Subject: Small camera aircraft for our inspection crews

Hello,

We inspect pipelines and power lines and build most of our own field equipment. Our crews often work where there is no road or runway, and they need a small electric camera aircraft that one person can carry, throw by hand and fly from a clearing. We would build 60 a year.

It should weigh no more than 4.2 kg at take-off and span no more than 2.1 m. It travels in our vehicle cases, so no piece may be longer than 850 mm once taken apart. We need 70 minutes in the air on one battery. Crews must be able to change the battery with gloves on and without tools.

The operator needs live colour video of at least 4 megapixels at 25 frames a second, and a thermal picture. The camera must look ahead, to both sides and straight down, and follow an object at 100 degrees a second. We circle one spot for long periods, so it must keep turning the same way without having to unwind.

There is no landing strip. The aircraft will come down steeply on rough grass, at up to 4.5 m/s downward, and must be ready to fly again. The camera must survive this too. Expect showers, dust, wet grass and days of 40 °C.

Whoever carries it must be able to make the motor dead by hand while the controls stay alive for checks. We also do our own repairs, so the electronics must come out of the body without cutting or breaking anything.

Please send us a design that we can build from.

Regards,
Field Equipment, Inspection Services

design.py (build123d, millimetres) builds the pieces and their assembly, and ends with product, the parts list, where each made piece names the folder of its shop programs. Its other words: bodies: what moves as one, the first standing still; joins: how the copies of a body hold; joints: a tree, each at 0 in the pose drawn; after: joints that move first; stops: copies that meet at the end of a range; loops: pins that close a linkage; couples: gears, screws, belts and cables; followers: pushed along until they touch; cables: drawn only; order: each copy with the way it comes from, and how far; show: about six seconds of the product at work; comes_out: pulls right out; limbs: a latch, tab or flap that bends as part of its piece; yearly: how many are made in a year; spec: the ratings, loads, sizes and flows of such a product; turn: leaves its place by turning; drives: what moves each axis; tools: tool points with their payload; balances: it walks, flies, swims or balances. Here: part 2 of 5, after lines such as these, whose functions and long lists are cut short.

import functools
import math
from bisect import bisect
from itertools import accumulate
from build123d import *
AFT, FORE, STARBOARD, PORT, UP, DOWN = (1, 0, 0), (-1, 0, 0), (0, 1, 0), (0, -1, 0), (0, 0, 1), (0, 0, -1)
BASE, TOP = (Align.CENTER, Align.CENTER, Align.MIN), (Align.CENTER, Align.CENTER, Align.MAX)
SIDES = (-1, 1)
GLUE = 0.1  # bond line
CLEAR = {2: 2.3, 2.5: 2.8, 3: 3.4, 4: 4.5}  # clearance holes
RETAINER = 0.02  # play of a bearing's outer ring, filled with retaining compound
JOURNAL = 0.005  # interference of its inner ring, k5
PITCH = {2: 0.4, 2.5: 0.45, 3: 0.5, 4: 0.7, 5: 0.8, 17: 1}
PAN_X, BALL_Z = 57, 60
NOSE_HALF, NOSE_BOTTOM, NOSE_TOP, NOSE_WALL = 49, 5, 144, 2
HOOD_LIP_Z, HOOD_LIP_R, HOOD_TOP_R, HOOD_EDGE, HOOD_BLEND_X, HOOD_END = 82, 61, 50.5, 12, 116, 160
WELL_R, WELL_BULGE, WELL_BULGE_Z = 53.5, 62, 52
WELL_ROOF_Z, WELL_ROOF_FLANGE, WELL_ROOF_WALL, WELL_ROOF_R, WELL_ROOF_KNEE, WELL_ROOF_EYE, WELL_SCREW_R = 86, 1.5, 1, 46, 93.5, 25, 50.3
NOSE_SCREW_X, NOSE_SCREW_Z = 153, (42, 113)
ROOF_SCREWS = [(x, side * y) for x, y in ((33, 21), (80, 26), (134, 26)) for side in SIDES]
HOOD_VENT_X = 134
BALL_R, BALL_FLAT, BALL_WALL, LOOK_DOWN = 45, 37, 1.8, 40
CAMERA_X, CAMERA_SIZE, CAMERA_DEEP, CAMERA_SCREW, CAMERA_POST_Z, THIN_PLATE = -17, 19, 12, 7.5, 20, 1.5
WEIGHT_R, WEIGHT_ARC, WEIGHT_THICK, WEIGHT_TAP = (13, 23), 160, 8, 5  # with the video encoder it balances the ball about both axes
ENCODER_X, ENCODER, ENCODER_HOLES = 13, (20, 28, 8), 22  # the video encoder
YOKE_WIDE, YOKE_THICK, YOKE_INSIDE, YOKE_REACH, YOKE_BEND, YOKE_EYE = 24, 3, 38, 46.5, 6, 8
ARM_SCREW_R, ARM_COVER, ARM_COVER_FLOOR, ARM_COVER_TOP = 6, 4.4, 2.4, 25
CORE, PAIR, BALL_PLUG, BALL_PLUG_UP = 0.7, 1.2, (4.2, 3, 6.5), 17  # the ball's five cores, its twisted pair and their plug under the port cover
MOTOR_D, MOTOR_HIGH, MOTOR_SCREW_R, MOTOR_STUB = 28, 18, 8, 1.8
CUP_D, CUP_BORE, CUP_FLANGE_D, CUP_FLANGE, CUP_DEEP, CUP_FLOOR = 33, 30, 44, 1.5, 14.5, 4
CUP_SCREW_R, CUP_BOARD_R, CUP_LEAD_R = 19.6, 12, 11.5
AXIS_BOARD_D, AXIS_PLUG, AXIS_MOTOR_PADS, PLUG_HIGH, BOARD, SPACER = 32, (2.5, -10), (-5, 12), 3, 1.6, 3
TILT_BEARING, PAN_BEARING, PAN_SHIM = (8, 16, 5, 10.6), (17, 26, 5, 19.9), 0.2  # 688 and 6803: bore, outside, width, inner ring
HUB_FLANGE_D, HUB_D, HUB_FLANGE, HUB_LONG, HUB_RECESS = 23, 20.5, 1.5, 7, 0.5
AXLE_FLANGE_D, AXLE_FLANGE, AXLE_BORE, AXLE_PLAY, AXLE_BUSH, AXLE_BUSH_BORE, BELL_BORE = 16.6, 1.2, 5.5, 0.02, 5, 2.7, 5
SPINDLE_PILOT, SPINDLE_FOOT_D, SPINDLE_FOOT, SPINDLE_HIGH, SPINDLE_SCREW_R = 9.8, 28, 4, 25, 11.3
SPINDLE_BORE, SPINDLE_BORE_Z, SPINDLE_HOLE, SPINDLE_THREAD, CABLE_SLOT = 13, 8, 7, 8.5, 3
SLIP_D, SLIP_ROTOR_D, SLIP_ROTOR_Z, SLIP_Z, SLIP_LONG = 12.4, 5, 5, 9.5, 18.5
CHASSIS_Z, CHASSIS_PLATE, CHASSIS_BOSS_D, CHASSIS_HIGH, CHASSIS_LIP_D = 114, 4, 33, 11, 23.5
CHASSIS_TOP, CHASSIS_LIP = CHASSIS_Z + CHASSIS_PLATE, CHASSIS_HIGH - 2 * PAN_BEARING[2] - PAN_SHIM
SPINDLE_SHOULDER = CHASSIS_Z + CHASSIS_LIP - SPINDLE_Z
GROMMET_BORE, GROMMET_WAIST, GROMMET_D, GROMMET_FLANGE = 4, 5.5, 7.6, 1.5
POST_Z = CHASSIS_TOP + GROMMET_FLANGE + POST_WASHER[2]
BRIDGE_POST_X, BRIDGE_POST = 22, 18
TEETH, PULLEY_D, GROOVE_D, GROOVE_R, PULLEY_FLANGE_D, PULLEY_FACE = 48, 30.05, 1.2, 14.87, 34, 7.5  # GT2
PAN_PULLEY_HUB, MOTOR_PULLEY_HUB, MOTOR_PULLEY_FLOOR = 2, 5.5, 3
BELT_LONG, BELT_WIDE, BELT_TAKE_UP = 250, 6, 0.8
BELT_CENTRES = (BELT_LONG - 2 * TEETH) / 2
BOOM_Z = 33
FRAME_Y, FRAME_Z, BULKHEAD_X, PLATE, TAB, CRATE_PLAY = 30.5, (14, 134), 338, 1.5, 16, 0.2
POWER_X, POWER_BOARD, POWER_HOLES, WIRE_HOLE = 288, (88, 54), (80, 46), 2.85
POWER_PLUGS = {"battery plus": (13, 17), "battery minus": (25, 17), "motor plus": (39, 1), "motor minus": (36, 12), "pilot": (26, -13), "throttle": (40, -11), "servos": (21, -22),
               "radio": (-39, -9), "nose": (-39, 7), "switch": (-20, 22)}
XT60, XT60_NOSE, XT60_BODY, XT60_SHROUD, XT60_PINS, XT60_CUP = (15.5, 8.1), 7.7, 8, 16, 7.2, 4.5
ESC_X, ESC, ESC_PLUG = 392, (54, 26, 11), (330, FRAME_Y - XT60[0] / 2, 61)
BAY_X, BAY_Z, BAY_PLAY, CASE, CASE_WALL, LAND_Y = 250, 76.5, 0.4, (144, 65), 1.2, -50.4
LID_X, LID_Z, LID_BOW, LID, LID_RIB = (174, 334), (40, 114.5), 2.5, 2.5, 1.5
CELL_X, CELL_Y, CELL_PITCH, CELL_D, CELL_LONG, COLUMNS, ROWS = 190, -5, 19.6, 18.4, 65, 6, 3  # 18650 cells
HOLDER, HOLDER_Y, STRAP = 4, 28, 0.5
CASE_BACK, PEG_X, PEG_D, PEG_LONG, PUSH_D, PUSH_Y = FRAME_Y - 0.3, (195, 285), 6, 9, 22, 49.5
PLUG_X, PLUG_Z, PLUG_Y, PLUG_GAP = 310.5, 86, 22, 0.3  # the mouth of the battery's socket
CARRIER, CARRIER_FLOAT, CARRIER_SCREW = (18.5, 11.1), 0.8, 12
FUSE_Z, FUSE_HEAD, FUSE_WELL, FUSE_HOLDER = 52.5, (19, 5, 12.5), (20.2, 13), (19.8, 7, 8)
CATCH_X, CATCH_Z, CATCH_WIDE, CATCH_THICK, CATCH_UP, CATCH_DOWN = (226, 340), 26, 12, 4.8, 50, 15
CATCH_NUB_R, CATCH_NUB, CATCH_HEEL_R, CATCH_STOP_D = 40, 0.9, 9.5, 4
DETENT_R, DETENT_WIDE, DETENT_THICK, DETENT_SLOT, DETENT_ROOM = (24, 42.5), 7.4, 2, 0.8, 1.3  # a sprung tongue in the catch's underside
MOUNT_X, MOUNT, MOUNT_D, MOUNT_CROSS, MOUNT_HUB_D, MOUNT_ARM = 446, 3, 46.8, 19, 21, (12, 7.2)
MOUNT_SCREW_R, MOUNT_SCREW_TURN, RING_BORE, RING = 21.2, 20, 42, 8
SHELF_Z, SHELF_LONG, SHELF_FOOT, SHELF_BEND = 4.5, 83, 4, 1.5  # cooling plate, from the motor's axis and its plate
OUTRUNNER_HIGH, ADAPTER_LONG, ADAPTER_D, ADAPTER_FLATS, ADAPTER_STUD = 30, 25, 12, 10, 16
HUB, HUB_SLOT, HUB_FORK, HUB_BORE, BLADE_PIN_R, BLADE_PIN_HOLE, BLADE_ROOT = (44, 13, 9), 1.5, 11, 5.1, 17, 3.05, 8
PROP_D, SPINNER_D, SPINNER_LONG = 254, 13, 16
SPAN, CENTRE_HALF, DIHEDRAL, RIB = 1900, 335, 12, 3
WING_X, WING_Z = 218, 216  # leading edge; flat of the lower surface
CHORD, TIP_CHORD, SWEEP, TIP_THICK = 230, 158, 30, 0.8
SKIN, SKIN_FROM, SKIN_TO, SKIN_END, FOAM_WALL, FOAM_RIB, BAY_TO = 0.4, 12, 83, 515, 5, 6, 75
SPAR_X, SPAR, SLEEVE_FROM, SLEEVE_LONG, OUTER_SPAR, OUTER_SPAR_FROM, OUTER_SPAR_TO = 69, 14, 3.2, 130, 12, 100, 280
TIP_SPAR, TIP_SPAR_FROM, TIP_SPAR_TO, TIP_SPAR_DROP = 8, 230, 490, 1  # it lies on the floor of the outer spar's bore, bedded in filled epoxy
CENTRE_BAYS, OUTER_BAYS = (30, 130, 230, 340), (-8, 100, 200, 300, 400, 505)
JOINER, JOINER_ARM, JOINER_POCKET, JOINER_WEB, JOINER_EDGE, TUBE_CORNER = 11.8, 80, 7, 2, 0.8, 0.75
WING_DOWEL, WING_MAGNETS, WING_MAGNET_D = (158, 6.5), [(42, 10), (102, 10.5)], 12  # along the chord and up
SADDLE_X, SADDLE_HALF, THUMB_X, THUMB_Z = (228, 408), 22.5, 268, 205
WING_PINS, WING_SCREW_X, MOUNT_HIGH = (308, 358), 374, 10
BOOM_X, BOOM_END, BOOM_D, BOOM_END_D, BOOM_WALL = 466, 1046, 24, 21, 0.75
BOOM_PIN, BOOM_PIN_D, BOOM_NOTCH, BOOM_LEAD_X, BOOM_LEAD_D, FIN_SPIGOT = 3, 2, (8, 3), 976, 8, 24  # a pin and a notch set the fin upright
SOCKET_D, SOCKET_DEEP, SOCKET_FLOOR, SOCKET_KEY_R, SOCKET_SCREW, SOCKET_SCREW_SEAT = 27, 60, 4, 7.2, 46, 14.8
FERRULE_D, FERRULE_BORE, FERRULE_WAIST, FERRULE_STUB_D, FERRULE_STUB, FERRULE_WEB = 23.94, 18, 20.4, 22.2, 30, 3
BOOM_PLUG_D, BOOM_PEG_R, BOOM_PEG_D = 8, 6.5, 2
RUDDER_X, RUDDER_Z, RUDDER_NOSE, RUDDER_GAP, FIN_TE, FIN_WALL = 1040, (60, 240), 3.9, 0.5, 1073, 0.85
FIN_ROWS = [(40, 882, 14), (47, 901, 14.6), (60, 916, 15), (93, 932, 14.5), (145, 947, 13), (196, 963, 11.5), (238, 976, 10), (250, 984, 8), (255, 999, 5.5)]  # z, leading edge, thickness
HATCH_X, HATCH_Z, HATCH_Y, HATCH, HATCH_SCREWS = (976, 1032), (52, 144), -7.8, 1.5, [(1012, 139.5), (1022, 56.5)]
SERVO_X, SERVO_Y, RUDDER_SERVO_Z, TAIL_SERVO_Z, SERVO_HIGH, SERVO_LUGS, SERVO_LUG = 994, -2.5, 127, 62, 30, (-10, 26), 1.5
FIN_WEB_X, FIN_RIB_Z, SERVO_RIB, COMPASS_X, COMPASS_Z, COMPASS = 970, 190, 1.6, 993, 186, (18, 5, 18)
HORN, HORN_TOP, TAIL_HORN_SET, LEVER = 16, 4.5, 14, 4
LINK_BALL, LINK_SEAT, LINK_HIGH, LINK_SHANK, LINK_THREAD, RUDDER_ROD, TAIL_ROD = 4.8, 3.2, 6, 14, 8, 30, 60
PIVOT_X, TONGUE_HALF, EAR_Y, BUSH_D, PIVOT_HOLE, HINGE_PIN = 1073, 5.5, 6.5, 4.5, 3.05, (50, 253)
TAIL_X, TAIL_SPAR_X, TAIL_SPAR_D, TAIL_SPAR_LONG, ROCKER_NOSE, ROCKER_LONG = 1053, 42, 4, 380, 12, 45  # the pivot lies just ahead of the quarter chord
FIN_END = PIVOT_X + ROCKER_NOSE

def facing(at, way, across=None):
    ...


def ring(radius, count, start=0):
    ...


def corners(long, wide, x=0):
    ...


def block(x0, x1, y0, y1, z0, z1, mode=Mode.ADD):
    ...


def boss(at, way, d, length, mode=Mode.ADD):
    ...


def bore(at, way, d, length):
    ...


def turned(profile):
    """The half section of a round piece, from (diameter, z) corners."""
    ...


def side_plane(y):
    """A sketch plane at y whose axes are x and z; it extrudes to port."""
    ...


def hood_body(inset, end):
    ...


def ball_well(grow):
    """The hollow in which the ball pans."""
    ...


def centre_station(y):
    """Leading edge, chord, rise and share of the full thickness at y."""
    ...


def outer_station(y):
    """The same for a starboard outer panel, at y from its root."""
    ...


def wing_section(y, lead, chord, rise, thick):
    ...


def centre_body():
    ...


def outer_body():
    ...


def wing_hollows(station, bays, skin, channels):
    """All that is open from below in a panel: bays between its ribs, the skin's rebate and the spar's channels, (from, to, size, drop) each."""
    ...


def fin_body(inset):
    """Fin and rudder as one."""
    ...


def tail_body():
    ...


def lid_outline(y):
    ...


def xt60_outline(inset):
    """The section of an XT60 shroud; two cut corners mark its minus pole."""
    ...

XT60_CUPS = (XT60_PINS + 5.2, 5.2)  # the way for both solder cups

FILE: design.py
def make_catch():  # it opens forward, so that the throwing hand and the grass press it on its stop
    with BuildPart() as catch:
        with BuildSketch():
            with Locations((0, (CATCH_UP - CATCH_DOWN) / 2)):
                RectangleRounded(CATCH_WIDE, CATCH_UP + CATCH_DOWN, 4)
        extrude(amount=CATCH_THICK)
        chamfer(catch.edges().group_by(Axis.Z)[0], 0.6)  # rides up on the lid
        fillet(catch.edges().group_by(Axis.Z)[-1], 1.2)
        Hole(2.1)
        block(-DETENT_WIDE / 2 - DETENT_SLOT, DETENT_WIDE / 2 + DETENT_SLOT, DETENT_R[0], DETENT_R[1] + DETENT_SLOT, 0, DETENT_THICK + DETENT_ROOM, Mode.SUBTRACT)
        block(-DETENT_WIDE / 2, DETENT_WIDE / 2, *DETENT_R, 0, DETENT_THICK)
        with Locations((0, CATCH_NUB_R)):  # drops into the lid, and comes out at about 10 N
            Cone(1, 1 + CATCH_NUB, CATCH_NUB, align=TOP)
    return catch.part


# ---------------------------------------------------------------- battery

def make_battery_case():
    back, shoulder, fuse_floor = CASE_BACK, PLUG_Y - PLUG_GAP, CASE_BACK - FUSE_HEAD[2]
    well = [size + 0.4 for size in CARRIER]
    plug_pocket = facing((PLUG_X, shoulder, PLUG_Z), STARBOARD, AFT) * xt60_outline(-GLUE)
    with BuildPart() as case:
        with BuildSketch(side_plane(back)):
            with Locations((BAY_X, BAY_Z)):
                RectangleRounded(*CASE, 2)
        extrude(amount=back - LAND_Y)
        chamfer(case.edges().group_by(Axis.Y)[-1], 0.6)
        boss((BAY_X, back, BAY_Z), STARBOARD, PUSH_D, PUSH_Y - back)  # a button in the starboard side: it pushes the battery out at its middle
        chamfer(case.edges().group_by(Axis.Y)[-1], 0.8)
        with BuildSketch(side_plane(back - CASE_WALL)):
            with Locations((BAY_X, BAY_Z)):
                RectangleRounded(CASE[0] - 2 * CASE_WALL, CASE[1] - 2 * CASE_WALL, 0.8)
        extrude(amount=back - LAND_Y, mode=Mode.SUBTRACT)
        bore((BAY_X, back - CASE_WALL, BAY_Z), STARBOARD, PUSH_D - 2 * CASE_WALL, PUSH_Y - back - 0.4)
        for x in PEG_X:  # they enter the starboard frame before the plug mates
            boss((x, back, BAY_Z), STARBOARD, PEG_D, PEG_LONG)
            with Locations(facing((x, back + PEG_LONG, BAY_Z), STARBOARD)):
                Cone(PEG_D / 2, 1.2, 3, align=BASE)
        with BuildSketch(Plane.XY.offset(BAY_Z)):  # air rises between the cells
            with Locations((CELL_X + (COLUMNS - 1) * CELL_PITCH / 2, CELL_Y)), GridLocations(CELL_PITCH, 0, COLUMNS - 1, 1):
                SlotOverall(44, 3, rotation=90)
        extrude(amount=CASE[1], both=True, mode=Mode.SUBTRACT)
        for z, (wide, high), floor in ((PLUG_Z, well, shoulder - XT60_BODY), (FUSE_Z, FUSE_WELL, fuse_floor - FUSE_HOLDER[2])):
            block(PLUG_X - wide / 2 - CASE_WALL, BAY_X + CASE[0] / 2 - 1, floor - 1.5, back - 1, z - high / 2 - CASE_WALL, z + high / 2 + CASE_WALL)
        for side in SIDES:  # room for the carrier's nuts
            boss((PLUG_X, back - 1, PLUG_Z + side * CARRIER_SCREW), PORT, 10.6, 3.2)
            bore((PLUG_X, back, PLUG_Z + side * CARRIER_SCREW), PORT, 8.2, 3)
        with BuildSketch(side_plane(back)):  # the plug lies sunk on a shoulder, and its well leads the carrier on to it
            with Locations((PLUG_X, PLUG_Z)):
                RectangleRounded(*well, 1.4)
        extrude(amount=back - shoulder, mode=Mode.SUBTRACT)
        chamfer(case.edges(Select.LAST).group_by(Axis.Y)[-1], 0.7)
        extrude(plug_pocket, amount=XT60_BODY, dir=PORT, mode=Mode.SUBTRACT)
        with BuildSketch(side_plane(back)):  # the fuse stands free in its well, for a puller
            with Locations((PLUG_X, FUSE_Z)):
                Rectangle(*FUSE_WELL)
        extrude(amount=FUSE_HEAD[2], mode=Mode.SUBTRACT)
        with BuildSketch(side_plane(fuse_floor)):
            with Locations((PLUG_X, FUSE_Z)):
                Rectangle(FUSE_HOLDER[0] + 2 * GLUE, FUSE_HOLDER[1] + 2 * GLUE)
        extrude(amount=FUSE_HOLDER[2], mode=Mode.SUBTRACT)
        with BuildSketch(side_plane(fuse_floor)):  # ways for the leads
            with Locations((PLUG_X, PLUG_Z)):
                SlotOverall(*XT60_CUPS)
            with Locations((PLUG_X, FUSE_Z)):
                SlotOverall(16, 4.4)
        extrude(amount=fuse_floor, mode=Mode.SUBTRACT)
    return case.part


def make_battery_lid():
    top, ear, seat_high = LAND_Y - LID - LID_RIB, CATCH_X[1] + CATCH_WIDE / 2, 30
    seat_z = LID_Z[0] + 1.5 + seat_high / 2
    with BuildPart() as lid:
        extrude(lid_outline(LAND_Y), amount=LID, dir=PORT)
        chamfer(lid.edges().group_by(Axis.Y)[0], 1.2)
        with BuildSketch(side_plane(LAND_Y - LID)):  # finger rib
            with Locations((LID_X[1] - 6, sum(LID_Z) / 2)):
                SlotOverall(LID_Z[1] - LID_Z[0] - 6, 4, rotation=90)
        extrude(amount=LID_RIB)
        with BuildSketch(side_plane(LAND_Y - LID)):  # pad behind the front catch
            with Locations((CATCH_X[0], seat_z)):
                RectangleRounded(CATCH_WIDE - 1, seat_high, 3)
        extrude(amount=LID_RIB, taper=40)
        with BuildSketch(Plane.XY.offset(seat_z)):  # ear behind the rear catch
            Polygon((LID_X[1] - 6, LAND_Y), (CATCH_X[1] - 2, LAND_Y), (ear, top + 2), (ear, top + 0.6), (ear - 1, top), (LID_X[1] - 6, top), align=None)
        extrude(amount=seat_high / 2, both=True)
        with Locations(*[facing((x, top, CATCH_Z + CATCH_NUB_R), PORT) for x in CATCH_X]):  # dimples for the catches' nubs
            Cone(1, 1.1 + CATCH_NUB, CATCH_NUB + 0.1, align=TOP, mode=Mode.SUBTRACT)
        with BuildSketch(side_plane(LAND_Y)):  # rim in the case
            with Locations((BAY_X, BAY_Z)):
                RectangleRounded(*(size - 2 * (CASE_WALL + GLUE) for size in CASE), 1)
                Rectangle(*(size - 4 * (CASE_WALL + GLUE) for size in CASE), mode=Mode.SUBTRACT)
        extrude(amount=-5)
    return lid.part


def make_cell_holder():
    with BuildPart() as holder:
        with BuildSketch():
            RectangleRounded(COLUMNS * CELL_PITCH + 1.8, CASE[1] - 2 * (CASE_WALL + GLUE), 2)
            with GridLocations(CELL_PITCH, CELL_PITCH, COLUMNS, ROWS):
                Circle(CELL_D / 2 + GLUE, mode=Mode.SUBTRACT)
        extrude(amount=HOLDER / 2, both=True)
    return holder.part


def cell_strap(columns):
    """It joins the cells of one column, or of two in series"""
    with BuildPart() as strap:
        with BuildSketch():
            RectangleRounded((columns - 1) * CELL_PITCH + 10, (ROWS - 1) * CELL_PITCH + 10, 2)
            if columns > 1:
                with GridLocations(0, CELL_PITCH, 1, ROWS - 1):
                    RectangleRounded(CELL_PITCH - 8, CELL_PITCH - 8, 2, mode=Mode.SUBTRACT)
        extrude(amount=STRAP)
    return strap.part


def make_series_strap():
    return cell_strap(2)


def make_end_strap():
    return cell_strap(1)


# ---------------------------------------------------------------- propulsion

def make_motor_plate():  # an open spider that lets the air by, and keeps the motor's heat from the inserts
    root, tip = MOUNT_ARM
    with BuildPart() as plate:
        with BuildSketch():
            Circle(MOUNT_HUB_D / 2)
            with PolarLocations(0, 4, MOUNT_SCREW_TURN):
                Polygon((0, -root / 2), (MOUNT_D / 2, -tip / 2), (MOUNT_D / 2, tip / 2), (0, root / 2), align=None)
            with Locations(*ring(MOUNT_CROSS / 2, 4)):  # motor face: four M3 on a 19 cross
                Circle(3.8)
                Circle(CLEAR[3] / 2, mode=Mode.SUBTRACT)
            Circle(MOUNT_D / 2, mode=Mode.INTERSECT)
            with PolarLocations(MOUNT_SCREW_R + 2, 4, MOUNT_SCREW_TURN):
                SlotCenterToCenter(4, CLEAR[2.5], mode=Mode.SUBTRACT)
            Circle(4.5, mode=Mode.SUBTRACT)
        extrude(amount=MOUNT)
    return plate.part


def make_cooling_plate():  # its foot lies under two of the motor's screws, on insulating washers
    with BuildPart() as plate:
        with BuildSketch(Plane.XZ) as angle:
            Polygon((0, -SHELF_FOOT), (0, SHELF_Z + PLATE), (-SHELF_LONG, SHELF_Z + PLATE), (-SHELF_LONG, SHELF_Z), (-PLATE, SHELF_Z), (-PLATE, -SHELF_FOOT), align=None)
            for corner, radius in (((-PLATE, SHELF_Z), SHELF_BEND), ((0, SHELF_Z + PLATE), SHELF_BEND + PLATE)):
                fillet(angle.vertices().sort_by_distance(corner)[0], radius)
        extrude(amount=ESC[1] / 2, both=True)
        for side in SIDES:
            bore((0, side * MOUNT_CROSS / 2, 0), FORE, CLEAR[3], PLATE)
    return plate.part


ADAPTER_TAP, ADAPTER_FLAT_LONG = 18, 8
ADAPTER_PROFILE = [(0, 0), (14, 0), (14, 2), (ADAPTER_D, 6), (ADAPTER_D, ADAPTER_LONG), (5, ADAPTER_LONG), (5, ADAPTER_LONG + ADAPTER_STUD - 0.6), (3.8, ADAPTER_LONG + ADAPTER_STUD), (0, ADAPTER_LONG + ADAPTER_STUD)]


def make_propeller_adapter():
    with BuildPart() as adapter:
        revolve(turned(ADAPTER_PROFILE), Axis.Z)
        bore((0, 0, 0), UP, 5, ADAPTER_TAP)  # M5 on the motor's shaft
        bore((0, 0, 0), UP, 4.2, ADAPTER_TAP + 2)
        for side in SIDES:  # flats for a spanner, which also drive the hub
            block(side * ADAPTER_FLATS / 2, side * ADAPTER_D, -7, 7, ADAPTER_LONG - ADAPTER_FLAT_LONG, ADAPTER_LONG, Mode.SUBTRACT)
    return adapter.part


def make_propeller_hub():  # 5 bore, 8 roots and 3 pins, as folding blades have them
    long, wide, high = HUB
    with BuildPart() as hub:
        with BuildSketch():
            RectangleRounded(long, wide, 1)
            with Locations((-long / 2, 0), (long / 2, 0)):
                RectangleRounded(2 * HUB_FORK, BLADE_ROOT + 0.1, 2.2, mode=Mode.SUBTRACT)
            Circle(HUB_BORE / 2, mode=Mode.SUBTRACT)
        extrude(amount=high)
        block(-ADAPTER_FLATS / 2 - 0.05, ADAPTER_FLATS / 2 + 0.05, -wide, wide, 0, HUB_SLOT, Mode.SUBTRACT)
        for side in SIDES:
            bore((side * BLADE_PIN_R, -wide, high / 2), STARBOARD, BLADE_PIN_HOLE, 2 * wide)
    return hub.part


SPINNER_TAP, SPINNER_BAR_Z = 10, 14.5
SPINNER_PROFILE = [(0, 0), (SPINNER_D, 0), (SPINNER_D, 7), (10, 12), (10, SPINNER_LONG + 1), (4, SPINNER_LONG + 4), (0, SPINNER_LONG + 4)]


def make_spinner():
    with BuildPart() as spinner:
        revolve(turned(SPINNER_PROFILE), Axis.Z)
        bore((0, 0, 0), UP, 5, SPINNER_TAP)
        bore((0, 0, 0), UP, 4.2, SPINNER_TAP + 1.5)
        bore((-8, 0, SPINNER_BAR_Z), AFT, 2, 16)  # for a tommy bar
    return spinner.part


# ---------------------------------------------------------------- wing

def wing_mount_body(grow):
    """A spine that straddles the spar, in the centre panel's coordinates."""
    with BuildPart() as mount:
        with BuildSketch(Plane.XY.offset(SKIN - 10 * grow)):
            with Locations(((THUMB_X + WING_SCREW_X) / 2 - WING_X, 0)):
                SlotOverall(WING_SCREW_X - THUMB_X + 12 + 2 * grow, 12 + 2 * grow)
        extrude(amount=MOUNT_HIGH + 10 * grow)
        block(SPAR_X - SPAR / 2 - 2.5 - grow, SPAR_X + SPAR / 2 + 2.5 + grow, -22 - grow, 22 + grow, SKIN - 10 * grow, SKIN + SPAR + 3)
    return mount.part


def make_wing_mount():
    body = wing_mount_body(0)
    with BuildPart() as mount:
        add(body)
        block(SPAR_X - SPAR / 2 - GLUE, SPAR_X + SPAR / 2 + GLUE, -30, 30, 0, SKIN + SPAR, Mode.SUBTRACT)
        bore((THUMB_X - WING_X, 0, SKIN), UP, 5, MOUNT_HIGH)
        bore((WING_SCREW_X - WING_X, 0, SKIN), UP, CLEAR[4], MOUNT_HIGH)
        bore((WING_PINS[0] - WING_X, 0, SKIN), UP, 5.3, MOUNT_HIGH)
        with BuildSketch(Plane.XY.offset(SKIN)):
            with Locations((WING_PINS[1] - WING_X, 0)):
                SlotCenterToCenter(1, 5.3)
        extrude(amount=MOUNT_HIGH, mode=Mode.SUBTRACT)
        with BuildSketch(Plane.XY.offset(SKIN + 1.5)):
            with Locations((sum(WING_PINS) / 2 - WING_X, 0)):
                SlotOverall(36, 8)
        extrude(amount=MOUNT_HIGH, mode=Mode.SUBTRACT)
    return mount.part


@functools.cache
def centre_hollows():
    reach = CENTRE_HALF + 5
    half = wing_hollows(centre_station, CENTRE_BAYS, (0, reach), [(0, reach, SPAR, 0)])
    return half + mirror(half, Plane.XZ) + wing_mount_body(GLUE)


def centre_screw_hole():
    return Solid.make_cylinder(4.5, 20, Plane((WING_SCREW_X - WING_X, 0, SKIN + MOUNT_HIGH)))


def make_centre_panel():
    body, hollows, hole = centre_body(), centre_hollows(), centre_screw_hole()
    with BuildPart() as panel:
        add(body)
        add(hollows, mode=Mode.SUBTRACT)
        add(hole, mode=Mode.SUBTRACT)
    return panel.part


@functools.cache
def outer_hollows():
    tip = (TIP_SPAR_FROM, TIP_SPAR_TO * math.cos(math.radians(DIHEDRAL)), TIP_SPAR, TIP_SPAR_DROP)
    return wing_hollows(outer_station, OUTER_BAYS, (-6, SKIN_END + GLUE), [(-6, SLEEVE_LONG + 4, SPAR, 0), (SLEEVE_LONG, OUTER_SPAR_TO, OUTER_SPAR, 0), tip])


@functools.cache
def make_starboard_panel():
    body, hollows = outer_body(), outer_hollows()
    with BuildPart() as panel:
        add(body)
        add(hollows, mode=Mode.SUBTRACT)
    return panel.part


def make_port_panel():
    return mirror(make_starboard_panel(), Plane.XZ)


def make_centre_skin():
    with BuildPart() as skin:
        with BuildSketch():
            with Locations((CHORD * (SKIN_FROM + SKIN_TO) / 200, 0)):
                Rectangle(CHORD * (SKIN_TO - SKIN_FROM) / 100, 2 * (CENTRE_HALF - RIB))
            with Locations(*[(x - WING_X, 0) for x in (THUMB_X, *WING_PINS, WING_SCREW_X)]):
                Circle(3.1, mode=Mode.SUBTRACT)
        extrude(amount=SKIN)
    return skin.part


def make_outer_skin():  # the same piece, turned over, serves both sides
    def on_chord(y, share):
        lead, chord, _, _ = outer_station(y)
        return lead + chord * share / 100, y / math.cos(math.radians(DIHEDRAL))
    with BuildPart() as skin:
        with BuildSketch():
            Polygon(on_chord(2 * GLUE, SKIN_FROM), on_chord(2 * GLUE, SKIN_TO), on_chord(SKIN_END, SKIN_TO), on_chord(SKIN_END, SKIN_FROM), align=None)
        extrude(amount=SKIN)
    return skin.part


def make_joint_rib():
    outline = Plane.XZ.to_local_coords(Face(wing_section(0, *centre_station(0))))
    with BuildPart() as rib:
        with BuildSketch():
            add(outline)
            with Locations((SPAR_X, 0)):  # notch, dowel and magnets
                Rectangle(JOINER + 0.6, 2 * (SKIN + SPAR), mode=Mode.SUBTRACT)
            with Locations(WING_DOWEL):
                Circle(2.05, mode=Mode.SUBTRACT)
            with Locations(*WING_MAGNETS):
                Circle(WING_MAGNET_D / 2 + 0.05, mode=Mode.SUBTRACT)
        extrude(amount=RIB)
    return rib.part


def joiner_outline():
    knee, half = math.radians(DIHEDRAL), JOINER / 2
    end, across, mitre = Vector(math.cos(knee), math.sin(knee)) * JOINER_ARM, Vector(-math.sin(knee), math.cos(knee)) * half, half * math.tan(knee / 2)
    with BuildSketch() as outline:
        Polygon((-JOINER_ARM, -half), (mitre, -half), end - across, end + across, (-mitre, half), (-JOINER_ARM, half), align=None)
        chamfer(outline.vertices().filter_by(lambda v: abs(v.X) > JOINER), 1)
        fillet(outline.vertices().filter_by(lambda v: abs(v.X) < JOINER), 20)
    return outline.sketch


def joiner_pockets():
    with BuildSketch() as pockets:
        for angle in (180, DIHEDRAL):
            with Locations(Rot(0, 0, angle) * Pos(JOINER_ARM * 0.56, 0)):
                SlotOverall(JOINER_ARM * 0.75, JOINER_POCKET)
    return pockets.sketch


def make_joiner():  # slides in a carbon tube of 12 square inside
    with BuildPart() as joiner:
        extrude(joiner_outline(), amount=JOINER / 2, both=True)
        chamfer([edge for face in joiner.faces().filter_by(Axis.Z) for edge in face.outer_wire().edges()], JOINER_EDGE)  # clears the tube's round corners
        for side in SIDES:  # the web between the pockets carries the shear
            extrude(Pos(0, 0, side * JOINER_WEB / 2) * joiner_pockets(), amount=JOINER / 2, dir=(0, 0, side), mode=Mode.SUBTRACT)
    return joiner.part


# ---------------------------------------------------------------- boom and tail

BOOM_PLUG_HOLE, BOOM_PEG_HOLE, FERRULE_KEY_HOLE, FERRULE_END = BOOM_PLUG_D + GLUE, BOOM_PEG_D + GLUE, 3.2, SOCKET_DEEP + FERRULE_STUB
SOCKET_PROFILE = [(BOOM_PLUG_HOLE, -SOCKET_FLOOR), (SOCKET_D, -SOCKET_FLOOR), (SOCKET_D, SOCKET_DEEP), (BOOM_D + 1, SOCKET_DEEP), (BOOM_D, SOCKET_DEEP - 0.5), (BOOM_D, 0), (BOOM_PLUG_HOLE, 0)]
FERRULE_RELIEF = [(FERRULE_D, 8), (FERRULE_WAIST, 12), (FERRULE_WAIST, 36), (FERRULE_D, 40)]
FERRULE_PROFILE = [(BOOM_PLUG_HOLE, 0), (FERRULE_D - 1, 0), (FERRULE_D, 0.5), *FERRULE_RELIEF, (FERRULE_D, SOCKET_DEEP), (FERRULE_STUB_D, SOCKET_DEEP), (FERRULE_STUB_D, FERRULE_END - 0.3), (FERRULE_STUB_D - 0.6, FERRULE_END),
                   (FERRULE_BORE, FERRULE_END), (FERRULE_BORE, FERRULE_WEB), (BOOM_PLUG_HOLE, FERRULE_WEB)]


def make_boom_socket():
    with BuildPart() as socket:
        revolve(turned(SOCKET_PROFILE), Axis.Z)
        bore((0, SOCKET_KEY_R, 0), DOWN, 3 + RETAINER, SOCKET_FLOOR)  # a pin keys the boom before its plug mates
        bore((0, -BOOM_PEG_R, 0), DOWN, BOOM_PEG_HOLE, SOCKET_FLOOR)  # pegs on coupler and plug set their contacts to that pin
        bore((-SOCKET_D, 0, SOCKET_SCREW), AFT, CLEAR[3], 2 * SOCKET_D)
    return socket.part


def make_boom_ferrule():
    with BuildPart() as ferrule:
        revolve(turned(FERRULE_PROFILE), Axis.Z)
        bore((0, SOCKET_KEY_R, 0), UP, FERRULE_KEY_HOLE, FERRULE_WEB)
        bore((0, -BOOM_PEG_R, 0), UP, BOOM_PEG_HOLE, FERRULE_WEB)
        bore((-BOOM_D, 0, SOCKET_SCREW), AFT, 3, 2 * BOOM_D)
        bore((-BOOM_D, 0, SOCKET_DEEP + BOOM_PIN), AFT, BOOM_PIN_D + RETAINER, 2 * BOOM_D)
    return ferrule.part


def hatch_outline(inset, y):
    (front, rear), (low, high) = HATCH_X, HATCH_Z
    with BuildSketch(side_plane(y)) as outline:
        with Locations(((front + rear) / 2, (low + high) / 2)):
            Rectangle(rear - front - 2 * inset, high - low - 2 * inset)
        nose = outline.vertices().group_by(Axis.X)[0].sort_by(Axis.Y)[-1]
        others = [v for v in outline.vertices() if v != nose]
        fillet(others, 6 - inset)
        fillet(outline.vertices().group_by(Axis.X)[0].sort_by(Axis.Y)[-1], 16 - inset)
    return outline.sketch


SERVO_SCREWS = [(SERVO_X + x, z) for x in SERVO_LUGS for z in (RUDDER_SERVO_Z - SERVO_HIGH / 2, TAIL_SERVO_Z + SERVO_HIGH / 2)]


def boom_body(grow):
    return Solid.make_cone(BOOM_D / 2 + grow, BOOM_END_D / 2 + grow, BOOM_END - BOOM_X, Plane((BOOM_X, 0, BOOM_Z), x_dir=DOWN, z_dir=AFT))


def make_fin():  # it is bonded astride the boom, and plugs its end
    r, spigot, start, lug_face = BOOM_END_D / 2, BOOM_END_D / 2 - BOOM_WALL - GLUE, BOOM_END - FIN_SPIGOT, SERVO_Y + SERVO_LUG / 2
    with BuildPart() as end:
        with BuildSketch(Plane.XZ.shift_origin((0, 0, BOOM_Z))):
            with BuildLine():
                Polyline((PIVOT_X, -r), (BOOM_END, -r), (BOOM_END, -spigot), (start + 1, -spigot), (start, 0.6 - spigot), (start, 0), (PIVOT_X + r, 0))
                RadiusArc((PIVOT_X, -r), (PIVOT_X + r, 0), -r)
            make_face()
        revolve(axis=Axis((0, 0, BOOM_Z), AFT))
        for side in SIDES:  # the end is a tongue between the rocker's ears
            block(PIVOT_X - 22, FIN_END, side * TONGUE_HALF, side * BOOM_D, 0, 60, Mode.SUBTRACT)
        block(BOOM_END - BOOM_NOTCH[0] + 0.5, BOOM_END + 1, -BOOM_NOTCH[1] / 2, BOOM_NOTCH[1] / 2, BOOM_Z, BOOM_Z + r + 1)  # key
    with BuildPart() as ribs:  # the servos' posts stand on ribs that run from a web to the spar wall
        for z in {z for _, z in SERVO_SCREWS}:
            block(FIN_WEB_X, RUDDER_X, lug_face, 20, z - SERVO_RIB / 2, z + SERVO_RIB / 2)
        block(SERVO_X + SERVO_LUGS[0] + 2.5, SERVO_X + SERVO_LUGS[1] - 2.5, -20, SERVO_Y + 5.2, 0, FIN_RIB_Z, Mode.SUBTRACT)
        for x, z in SERVO_SCREWS:
            boss((x, lug_face, z), STARBOARD, 5.5, 15)
        block(RUDDER_X - RUDDER_NOSE - 1.6, FIN_END, -20, 20, 0, 300)
        block(FIN_WEB_X - FIN_WALL, FIN_WEB_X, -20, 20, 0, FIN_RIB_Z)
        block(FIN_ROWS[0][1], FIN_END, -20, 20, FIN_RIB_Z, FIN_RIB_Z + FIN_WALL)
        block(COMPASS_X - COMPASS[0] / 2 - 1.3, COMPASS_X + COMPASS[0] / 2 + 1.3, -20, 20, COMPASS_Z, FIN_RIB_Z + 2)
        block(COMPASS_X - COMPASS[0] / 2 - GLUE, COMPASS_X + COMPASS[0] / 2 + GLUE, -COMPASS[1] / 2 - GLUE, COMPASS[1] / 2 + GLUE, COMPASS_Z, FIN_RIB_Z + 2, Mode.SUBTRACT)
        bore((1018, 0, FIN_RIB_Z - 1), UP, 6, 3)  # let the powder out
        for z in (55, 150):
            bore((FIN_WEB_X + 1, 0, z), FORE, 6, 3)
    with BuildPart() as posts:
        for x, z in HATCH_SCREWS:
            boss((x, HATCH_Y, z), STARBOARD, 5.5, 20)
    with BuildPart() as holes:
        extrude(hatch_outline(3.5, HATCH_Y), amount=4.5, dir=STARBOARD)
        add(posts.part, mode=Mode.SUBTRACT)
        boss((start - 1, 0, BOOM_Z), AFT, 2 * spigot - 2.6, FIN_SPIGOT + 4)
        boss((BOOM_END + 2, 0, BOOM_Z), DOWN, 1.5, BOOM_D)  # drains the tail
        boss((BOOM_LEAD_X, 0, BOOM_Z), UP, BOOM_LEAD_D, r + 3)
        block(RUDDER_X - RUDDER_NOSE - RUDDER_GAP, FIN_END, -20, 20, RUDDER_Z[0] - RUDDER_GAP, RUDDER_Z[1] + RUDDER_GAP)
        boss((RUDDER_X, 0, HINGE_PIN[0]), UP, 2 + 2 * GLUE, 220)
        boss((PIVOT_X, -10, BOOM_Z), STARBOARD, BUSH_D, 20)
        boss((COMPASS_X, -COMPASS[1] / 2, COMPASS_Z + 3), PORT, 3, 10)  # tapped M3 for the compass's nylon screw
        for x, z in SERVO_SCREWS:
            boss((x, SERVO_Y, z), STARBOARD, 1.7, 6.5)
        for x, z in HATCH_SCREWS:
            boss((x, HATCH_Y, z), STARBOARD, 1.7, 7)
    with BuildPart() as room:
        add(fin_body(FIN_WALL))
        for part in (boom_body(GLUE + FIN_WALL), ribs.part, posts.part):
            add(part, mode=Mode.SUBTRACT)
    with BuildPart() as fin:
        add(fin_body(0))
        add(boom_body(GLUE), mode=Mode.SUBTRACT)
        add(end.part)
        extrude(hatch_outline(0, HATCH_Y), amount=5, dir=STARBOARD)
        for part in (room.part, holes.part):
            add(part, mode=Mode.SUBTRACT)
    return fin.part


def make_servo_hatch():
    with BuildPart() as hatch:
        extrude(hatch_outline(0, HATCH_Y), amount=HATCH, dir=PORT)
        chamfer(hatch.edges().group_by(Axis.Y)[0], 0.7)
        with BuildSketch(side_plane(HATCH_Y)):
            with Locations((SERVO_X, RUDDER_SERVO_Z + HORN_TOP - 1), (SERVO_X, TAIL_SERVO_Z - HORN_TOP + 1)):
                RectangleRounded(24, 3.4, 1)
            with Locations(*HATCH_SCREWS):
                Circle(1.2)
        extrude(amount=HATCH, mode=Mode.SUBTRACT)
    return hatch.part


RUDDER_LEVER_Y, RUDDER_LEVER_Z = SERVO_Y - HORN, RUDDER_SERVO_Z + HORN_TOP


def make_rudder():
    low, high = RUDDER_Z
    with BuildPart() as outside:
        block(RUDDER_X, FIN_END, -20, 20, low, high)
        add(fin_body(0), mode=Mode.INTERSECT)
    with BuildPart() as room:  # open at both ends
        block(RUDDER_X + 2.5, FIN_END, -20, 20, low - 1, high + 1)
        add(fin_body(FIN_WALL), mode=Mode.INTERSECT)
        block(RUDDER_X, FIN_END, -20, 20, RUDDER_LEVER_Z - LEVER - 1, RUDDER_LEVER_Z + 1, Mode.SUBTRACT)  # a rib behind the lever
    with BuildPart() as rudder:
        add(outside.part)
        boss((RUDDER_X, 0, low), UP, 2 * RUDDER_NOSE, high - low)
        with BuildSketch(Plane.XY.offset(RUDDER_LEVER_Z - LEVER)):
            Polygon((RUDDER_X - 0.5, -2), (RUDDER_X - 3.8, RUDDER_LEVER_Y), (RUDDER_X + 3.8, RUDDER_LEVER_Y), (RUDDER_X + 16, -2), align=None)
            with Locations((RUDDER_X, RUDDER_LEVER_Y)):
                Circle(4)
        extrude(amount=LEVER)
        bore((RUDDER_X, RUDDER_LEVER_Y, RUDDER_LEVER_Z), DOWN, 2.2, LEVER)
        add(room.part, mode=Mode.SUBTRACT)
        for start, end in ((low + 6, RUDDER_LEVER_Z - LEVER - 1), (RUDDER_LEVER_Z + 1, high - 6)):
            bore((RUDDER_X, 0, start), UP, 2 * (RUDDER_NOSE - FIN_WALL), end - start)
        bore((RUDDER_X, 0, low), UP, 2.3, high - low)
    return rudder.part


def make_hinge_pin():
    with BuildPart() as pin:
        Cylinder(1, HINGE_PIN[1] - HINGE_PIN[0], align=BASE)
    return pin.part


ROCKER_ARM = TAIL_SERVO_Z - HORN_TOP - LINK_SEAT - BOOM_Z
ROCKER_HALF = EAR_Y + LEVER

def make_rocker():
    with BuildPart() as rocker:
        with BuildSketch(Plane.XZ):
            Circle(5.5)
            with Locations(((ROCKER_NOSE + 5) / 2, 0)):
                Rectangle(ROCKER_NOSE + 5, 10)
        extrude(amount=ROCKER_HALF, both=True)
        block(ROCKER_NOSE, ROCKER_NOSE + ROCKER_LONG, -ROCKER_HALF, ROCKER_HALF, -5, -TAIL_SPAR_D / 2)  # the tailplane's seat
        bore((0, -EAR_Y, 0), STARBOARD, BOOM_END_D + 1.2, 2 * EAR_Y)
        with BuildSketch(side_plane(-EAR_Y)):
            Polygon((-5, 0), (5, 0), (3, ROCKER_ARM), (-3, ROCKER_ARM), align=None)
            with Locations((0, ROCKER_ARM)):
                Circle(3.2)
        extrude(amount=LEVER)
        bore((0, -20, 0), STARBOARD, PIVOT_HOLE - 0.05, 40)  # sintered small, then reamed
        bore((0, -20, ROCKER_ARM), STARBOARD, 2.2, 40)
    return rocker.part


def tail_hollows():
    half, pivot, nose = ROCKER_HALF + GLUE, PIVOT_X - TAIL_X, FIN_END - TAIL_X
    with BuildPart() as hollows:
        block(-2, pivot + 4.5, -half - 3, half + 3, -8, 8)
        block(-2, nose + 5 + GLUE, -half, half, -8, 8)
        block(-2, nose + ROCKER_LONG + GLUE, -half, half, -8, -TAIL_SPAR_D / 2)
        with BuildSketch(Plane.XZ):
            with Locations((TAIL_SPAR_X, -4)):
                SlotCenterToCenter(8, TAIL_SPAR_D + GLUE, rotation=90)
        extrude(amount=TAIL_SPAR_LONG / 2 + 1, both=True)
        with BuildSketch(Plane.XZ):  # the pivot pin is laid in this groove, and pushed home
            with Locations((pivot, -4)):
                SlotCenterToCenter(8, CLEAR[3], rotation=90)
        extrude(amount=38)
    return hollows.part


def make_tailplane():
    body, hollows = tail_body(), tail_hollows()
    with BuildPart() as tailplane:
        add(body)
        add(hollows, mode=Mode.SUBTRACT)  # seats of rocker and spar
    return tailplane.part


# ---------------------------------------------------------------- nose module

WELL_SCREWS = [(PAN_X + a * WELL_SCREW_R * math.cos(math.pi / 6), b * WELL_SCREW_R / 2) for a in SIDES for b in SIDES]


def make_hood():
    outside, inside, well, wall = hood_body(0, HOOD_END), hood_body(NOSE_WALL, HOOD_END + 1), ball_well(0), ball_well(NOSE_WALL)
    with BuildPart() as posts:  # the chassis hangs from them on grommets
        for x, y in ROOF_SCREWS:
            boss((x, y, POST_Z), UP, 7, NOSE_TOP - CHASSIS_TOP)
    with BuildPart() as holes:
        for x, y in ROOF_SCREWS:
            boss((x, y, CHASSIS_Z), UP, CLEAR[3], NOSE_TOP)
        boss((HOOD_VENT_X, 0, NOSE_TOP - 5), UP, 3, 10)
        boss((HOOD_VENT_X, 0, 0), UP, 2, NOSE_BOTTOM + 5)  # drain
        for z in NOSE_SCREW_Z:
            boss((NOSE_SCREW_X, -60, z), STARBOARD, CLEAR[3], 120)
    with BuildPart() as room:
        add(inside)
        for part in (wall, posts.part):
            add(part, mode=Mode.SUBTRACT)
    with BuildPart() as hood:
        add(outside)
        for part in (room.part, well, holes.part):
            add(part, mode=Mode.SUBTRACT)
        for x, y in WELL_SCREWS:  # lugs for the well's roof
            with BuildSketch(Plane((x, y, WELL_ROOF_Z + WELL_ROOF_FLANGE), x_dir=(x - PAN_X, y, 0), z_dir=UP)):
                Circle(2.75)
                Rectangle(4.6, 5.5, align=(Align.MIN, Align.CENTER))
                Circle(0.85, mode=Mode.SUBTRACT)
            extrude(amount=6)
    return hood.part


def make_well_roof():  # shuts the ball's well off from belt, boards and pod; its rim stands 0.8 under the chassis
    wall, flange_top, rim = WELL_ROOF_WALL, WELL_ROOF_Z + WELL_ROOF_FLANGE, CHASSIS_Z - 0.8
    half = [(WELL_ROOF_R, WELL_ROOF_Z), (WELL_R - 0.3, WELL_ROOF_Z), (WELL_R - 0.3, flange_top), (WELL_ROOF_R + wall, flange_top), (WELL_ROOF_R + wall, WELL_ROOF_KNEE + wall / 2),
            (WELL_ROOF_EYE + wall, rim - 1.2), (WELL_ROOF_EYE + wall, rim), (WELL_ROOF_EYE, rim), (WELL_ROOF_EYE, rim - 1.2 - wall / 2), (WELL_ROOF_R, WELL_ROOF_KNEE)]
    with BuildPart() as roof:
        revolve(turned([(2 * r, z) for r, z in half]), Axis.Z)
        for x, y in WELL_SCREWS:
            bore((x - PAN_X, y, WELL_ROOF_Z), UP, 2.5, WELL_ROOF_FLANGE)
    return roof.part


def chassis_outline():
    """In coordinates about the pan axis."""
    posts = [(x - PAN_X, y) for x, y in ROOF_SCREWS]
    (x0, y0), (x1, y1), (x2, y2) = posts[1::2]
    edge, end = 5, BELT_CENTRES + CUP_FLANGE_D / 2 + 1.5
    with BuildSketch() as outline:
        Polygon((x0 - edge, -y0 - edge), (x1, -y1 - edge), (x2 + edge, -y2 - edge), (end, -11), (end, 11), (x2 + edge, y2 + edge), (x1, y1 + edge), (x0 - edge, y0 + edge), align=None)
        fillet(outline.vertices(), edge)
    return outline.sketch


CHASSIS_WINDOW_X, CHASSIS_WINDOW = 41, (24, 46)
CUP_SCREWS, CUP_SEAT_D = ring(CUP_SCREW_R, 3), CUP_D + 0.2


def make_chassis():
    with BuildPart() as chassis:
        extrude(chassis_outline(), amount=CHASSIS_PLATE)
        Cylinder(CHASSIS_BOSS_D / 2, CHASSIS_HIGH, align=BASE)
        with Locations((0, 0, CHASSIS_HIGH)):  # seat of two 6803 bearings
            CounterBoreHole(CHASSIS_LIP_D / 2, (PAN_BEARING[1] + RETAINER) / 2, CHASSIS_HIGH - CHASSIS_LIP)
        chamfer(chassis.edges().group_by(Axis.Z)[-1].sort_by(SortBy.RADIUS)[0], 0.4)
        with BuildSketch():
            with Locations((CHASSIS_WINDOW_X, 0)):
                RectangleRounded(*CHASSIS_WINDOW, 6)
            with Locations((BELT_CENTRES, 0)):  # the motor slides in these to tension the belt
                SlotCenterToCenter(BELT_TAKE_UP, CUP_SEAT_D)
                with Locations(*CUP_SCREWS):
                    SlotCenterToCenter(BELT_TAKE_UP, CLEAR[2])
            with Locations(*[(x - PAN_X, y) for x, y in ROOF_SCREWS]):
                Circle(GROMMET_WAIST / 2)
            with GridLocations(2 * BRIDGE_POST_X, 0, 2, 1):
                Circle(1.25)
        extrude(amount=CHASSIS_PLATE, mode=Mode.SUBTRACT)
    return chassis.part


SPINDLE_PROFILE = [(SPINDLE_HOLE, -2.5), (SPINDLE_PILOT - 0.6, -2.5), (SPINDLE_PILOT, -2.2), (SPINDLE_PILOT, 0), (SPINDLE_FOOT_D, 0), (SPINDLE_FOOT_D, SPINDLE_FOOT), (PAN_BEARING[3] - 0.5, SPINDLE_FOOT), (PAN_BEARING[3] - 0.5, SPINDLE_SHOULDER),
                   (PAN_BEARING[0] + JOURNAL, SPINDLE_SHOULDER), (PAN_BEARING[0] + JOURNAL, SPINDLE_HIGH - 0.5), (PAN_BEARING[0] - 1, SPINDLE_HIGH), (SPINDLE_BORE, SPINDLE_HIGH), (SPINDLE_BORE, SPINDLE_BORE_Z), (SPINDLE_HOLE, SPINDLE_BORE_Z)]
SPINDLE_SCREWS = ring(SPINDLE_SCREW_R, 4, 45)


def make_pan_spindle():  # its end is threaded M17 x 1 for the pulley
    with BuildPart() as spindle:
        revolve(turned(SPINDLE_PROFILE), Axis.Z)
        block(-CABLE_SLOT / 2, CABLE_SLOT / 2, -SPINDLE_FOOT_D, 0, -3, CABLE_SLOT, Mode.SUBTRACT)
        for x, y in SPINDLE_SCREWS:
            bore((x, y, 0), UP, 2, SPINDLE_FOOT)
    return spindle.part


def pulley_teeth():
    with BuildSketch() as teeth:
        Circle(PULLEY_D / 2)
        with PolarLocations(GROOVE_R, TEETH):
            Circle(GROOVE_D / 2, mode=Mode.SUBTRACT)
    return teeth.sketch


PAN_PULLEY_MOUTH, PAN_PULLEY_RELIEF, PAN_PULLEY_NOSE = PAN_BEARING[0] + 0.8, 2.6, PAN_BEARING[3] - 0.3
SET_SCREW_Z = PAN_PULLEY_HUB + PULLEY_FACE / 2


def make_pan_pulley():  # also the nut that carries the gimbal and preloads its bearings, locked by a set screw
    teeth = Pos(0, 0, PAN_PULLEY_HUB) * pulley_teeth()
    with BuildPart() as pulley:
        Cylinder(PAN_PULLEY_NOSE / 2, 1, align=BASE)
        boss((0, 0, 1), UP, PULLEY_FLANGE_D, PAN_PULLEY_HUB - 1)
        extrude(teeth, amount=PULLEY_FACE)
        Hole(PAN_BEARING[0] / 2)
        bore((0, 0, 0), UP, PAN_PULLEY_MOUTH, PAN_PULLEY_RELIEF)
        bore((0, 0, SET_SCREW_Z), AFT, 3, PULLEY_D)
    return pulley.part


MOTOR_PULLEY_HUB_D, MOTOR_PULLEY_POCKET, MOTOR_PULLEY_HOLE = 21, 18, 2.1  # the screws centre it
MOTOR_PULLEY_HIGH = MOTOR_PULLEY_HUB + PULLEY_FACE + 1
ARM_SCREWS = ring(ARM_SCREW_R, 4, 45)


def make_motor_pulley():  # flanged above
    teeth = Pos(0, 0, MOTOR_PULLEY_HUB) * pulley_teeth()
    with BuildPart() as pulley:
        Cylinder(MOTOR_PULLEY_HUB_D / 2, MOTOR_PULLEY_HUB, align=BASE)
        extrude(teeth, amount=PULLEY_FACE)
        boss((0, 0, MOTOR_PULLEY_HIGH), DOWN, PULLEY_FLANGE_D, 1)
        bore((0, 0, MOTOR_PULLEY_FLOOR), UP, MOTOR_PULLEY_POCKET, MOTOR_PULLEY_HIGH)
        with Locations(*ARM_SCREWS):
            Hole(MOTOR_PULLEY_HOLE / 2)
    return pulley.part


def make_slip_ring_bridge():
    with BuildPart() as bridge:
        with BuildSketch():
            SlotCenterToCenter(2 * BRIDGE_POST_X, 9)
            Circle(SLIP_D / 2 + 3.5)
            Circle(SLIP_D / 2 + GLUE, mode=Mode.SUBTRACT)
            with GridLocations(2 * BRIDGE_POST_X, 0, 2, 1):
                Circle(CLEAR[2.5] / 2, mode=Mode.SUBTRACT)
        extrude(amount=THIN_PLATE)
    return bridge.part


CUP_BOTTOM, CUP_MAGNET_HOLE, CUP_LEAD_HOLE = -CUP_DEEP - CUP_FLOOR, 8, 4
CUP_PROFILE = [(CUP_MAGNET_HOLE, CUP_BOTTOM), (CUP_D - 1, CUP_BOTTOM), (CUP_D, CUP_BOTTOM + 0.5), (CUP_D, 0), (CUP_FLANGE_D, 0), (CUP_FLANGE_D, CUP_FLANGE), (CUP_BORE, CUP_FLANGE), (CUP_BORE, -CUP_DEEP), (CUP_MAGNET_HOLE, -CUP_DEEP)]
MOTOR_SCREWS, BOARD_SCREWS = ring(MOTOR_SCREW_R, 4, 45), ring(CUP_BOARD_R, 2)


def make_motor_cup():  # carries a gimbal motor and its board, on both axes
    with BuildPart() as cup:
        revolve(turned(CUP_PROFILE), Axis.Z)
        with BuildSketch(Plane.XY.offset(CUP_BOTTOM)):
            with Locations(*MOTOR_SCREWS):
                Circle(CLEAR[2] / 2)
            with Locations(*BOARD_SCREWS):
                Circle(1)
            with Locations((0, CUP_LEAD_R)):
                Circle(CUP_LEAD_HOLE / 2)
        extrude(amount=CUP_FLOOR, mode=Mode.SUBTRACT)
        for x, y in CUP_SCREWS:
            bore((x, y, 0), UP, CLEAR[2], CUP_FLANGE)
    return cup.part


def make_axis_board():  # three-phase driver, controller, gyro and absolute encoder
    with BuildPart() as board:
        with BuildSketch():
            Circle(AXIS_BOARD_D / 2)
            with Locations(*BOARD_SCREWS):
                Circle(1.1, mode=Mode.SUBTRACT)
        extrude(amount=BOARD)
    return board.part


def make_power_board():
    with BuildPart() as board:
        with BuildSketch():
            RectangleRounded(*POWER_BOARD, 3)
            with Locations(*corners(*POWER_HOLES)):
                Circle(1.35, mode=Mode.SUBTRACT)
            with Locations(*[at for name, at in POWER_PLUGS.items() if name.endswith(("plus", "minus"))]):
                Circle(WIRE_HOLE / 2, mode=Mode.SUBTRACT)
        extrude(amount=BOARD)
    return board.part


YOKE_KNEE = YOKE_REACH * math.sqrt(2) - YOKE_INSIDE  # where an arm turns in, over the tilt axis
YOKE_SHOULDER = YOKE_REACH * (math.sqrt(2) - 1)  # where the bridge turns down
YOKE_PILOT = 10


def yoke_band():
    """The yoke seen from aft."""
    def arch(out):
        slide = out * math.tan(math.radians(22.5))
        half = [(YOKE_INSIDE + out, -YOKE_WIDE / 2), (YOKE_INSIDE + out, YOKE_KNEE + slide), (YOKE_SHOULDER + slide, YOKE_REACH + out)]
        with BuildSketch() as face:
            Polygon(*half, *[(-y, z) for y, z in half[::-1]], align=None)
            fillet(face.vertices().filter_by(lambda v: v.Y > 0), YOKE_BEND + out)
        return face.sketch
    return arch(YOKE_THICK) - arch(0)


def make_yoke():  # milled in one, so that its arms are parallel; both eyes are reamed in line
    band = Plane.YZ * yoke_band()
    with BuildPart() as yoke:
        extrude(band, amount=YOKE_WIDE / 2, both=True)
        with BuildSketch(Plane.XZ):
            with Locations((0, -YOKE_WIDE)):
                Rectangle(2 * YOKE_WIDE, 2 * YOKE_WIDE)
            Circle(YOKE_WIDE / 2, mode=Mode.SUBTRACT)
            Circle(YOKE_EYE / 2)
        extrude(amount=BALL_R, both=True, mode=Mode.SUBTRACT)
        for x, z in ARM_SCREWS:
            bore((x, 0, z), PORT, 2, BALL_R)
            bore((x, 0, z), STARBOARD, CLEAR[2], BALL_R)
        bore((0, 0, YOKE_REACH), UP, YOKE_PILOT, YOKE_THICK)
        for x, y in SPINDLE_SCREWS:
            bore((x, y, YOKE_REACH), UP, CLEAR[2], YOKE_THICK)
    return yoke.part


def make_arm_cover():
    with BuildPart() as cover:
        with BuildSketch():
            Circle(YOKE_WIDE / 2)
            with Locations((0, ARM_COVER_TOP / 2)):
                Rectangle(YOKE_WIDE, ARM_COVER_TOP)
        extrude(amount=ARM_COVER)
        fillet(cover.edges().group_by(Axis.Z)[-1], 1.2)
        bore((0, 0, 0), UP, AXLE_FLANGE_D + 0.4, AXLE_FLANGE)
        with BuildSketch():  # cable way, and the bed of the ball's plug
            with Locations((0, ARM_COVER_TOP / 2 + 1)):
                SlotCenterToCenter(ARM_COVER_TOP + 2, 2.8, rotation=90)
            with Locations((0, BALL_PLUG_UP)):
                Rectangle(BALL_PLUG[0] + 0.3, 2 * BALL_PLUG[2] + 0.3)
        extrude(amount=ARM_COVER - 0.9, mode=Mode.SUBTRACT)
        with Locations(*[(x, y, ARM_COVER) for x, y in ARM_SCREWS]):
            CounterBoreHole(CLEAR[2] / 2, 2.2, ARM_COVER - ARM_COVER_FLOOR)
    return cover.part


HUB_LIP_D = TILT_BEARING[1] - 2
HUB_PROFILE = [(TILT_BEARING[1] + 0.8, 0), (HUB_FLANGE_D, 0), (HUB_FLANGE_D, HUB_FLANGE), (HUB_D, HUB_FLANGE), (HUB_D, HUB_LONG - 0.5), (HUB_D - 1, HUB_LONG), (HUB_LIP_D, HUB_LONG), (HUB_LIP_D, HUB_RECESS + TILT_BEARING[2]),
               (TILT_BEARING[1] + RETAINER, HUB_RECESS + TILT_BEARING[2]), (TILT_BEARING[1] + RETAINER, 0.4)]
AXLE_D, AXLE_LONG = YOKE_EYE - AXLE_PLAY, YOKE_THICK + YOKE_INSIDE - BALL_FLAT + HUB_RECESS + TILT_BEARING[2] + 1.5
AXLE_PROFILE = [(AXLE_BORE + 1, -AXLE_FLANGE), (AXLE_FLANGE_D, -AXLE_FLANGE), (AXLE_FLANGE_D, 0), (AXLE_D, 0), (AXLE_D, AXLE_LONG - 0.5), (AXLE_D - 1, AXLE_LONG), (AXLE_BORE, AXLE_LONG), (AXLE_BORE, 0.5 - AXLE_FLANGE)]
BELL_PILOT_D, BELL_PILOT_LONG = BELL_BORE - AXLE_PLAY, YOKE_THICK + 2.5
BELL_PILOT_PROFILE = [(0, -AXLE_FLANGE), (AXLE_FLANGE_D, -AXLE_FLANGE), (AXLE_FLANGE_D, 0), (AXLE_D, 0), (AXLE_D, YOKE_THICK - 0.6), (AXLE_D - 0.8, YOKE_THICK - 0.2), (BELL_PILOT_D, YOKE_THICK - 0.2),
                      (BELL_PILOT_D, BELL_PILOT_LONG - 0.5), (BELL_PILOT_D - 1, BELL_PILOT_LONG), (0, BELL_PILOT_LONG)]


def make_tilt_hub():  # seat of a 688 bearing
    with BuildPart() as hub:
        revolve(turned(HUB_PROFILE), Axis.Z)
    return hub.part


def trunnion(profile):
    """It goes through an eye of the yoke from outside, and its flange lies under the arm cover."""
    with BuildPart() as pin:
        revolve(turned(profile), Axis.Z)
        for x, y in ARM_SCREWS:
            bore((x, y, 0), DOWN, CLEAR[2], AXLE_FLANGE)
    return pin.part


def make_tilt_axle():  # the floating end: it slides in its bearing, and passes the ball's plug
    return trunnion(AXLE_PROFILE)


def make_bell_pilot():  # centres the tilt motor's bell on the starboard eye
    return trunnion(BELL_PILOT_PROFILE)


ENCODER_SCREWS = [(0, side * ENCODER_HOLES / 2) for side in SIDES]


def make_balance_weight():  # it lies round the tilt hub, opposite the motor and the cameras, carries the video encoder and spreads its heat
    inner, outer = WEIGHT_R
    with BuildPart() as weight:
        with BuildSketch():
            Circle(outer)
            Circle(inner, mode=Mode.SUBTRACT)
            Polygon((0, 0), *ring(2 * outer, 1, -WEIGHT_ARC / 2), (2 * outer, 0), *ring(2 * outer, 1, WEIGHT_ARC / 2), align=None, mode=Mode.INTERSECT)
        extrude(amount=WEIGHT_THICK)
        with Locations((ENCODER_X, 0, WEIGHT_THICK)), Locations(*ENCODER_SCREWS):  # M2, its core drilled through
            CounterBoreHole((2 - PITCH[2]) / 2, 1, WEIGHT_TAP)
    return weight.part
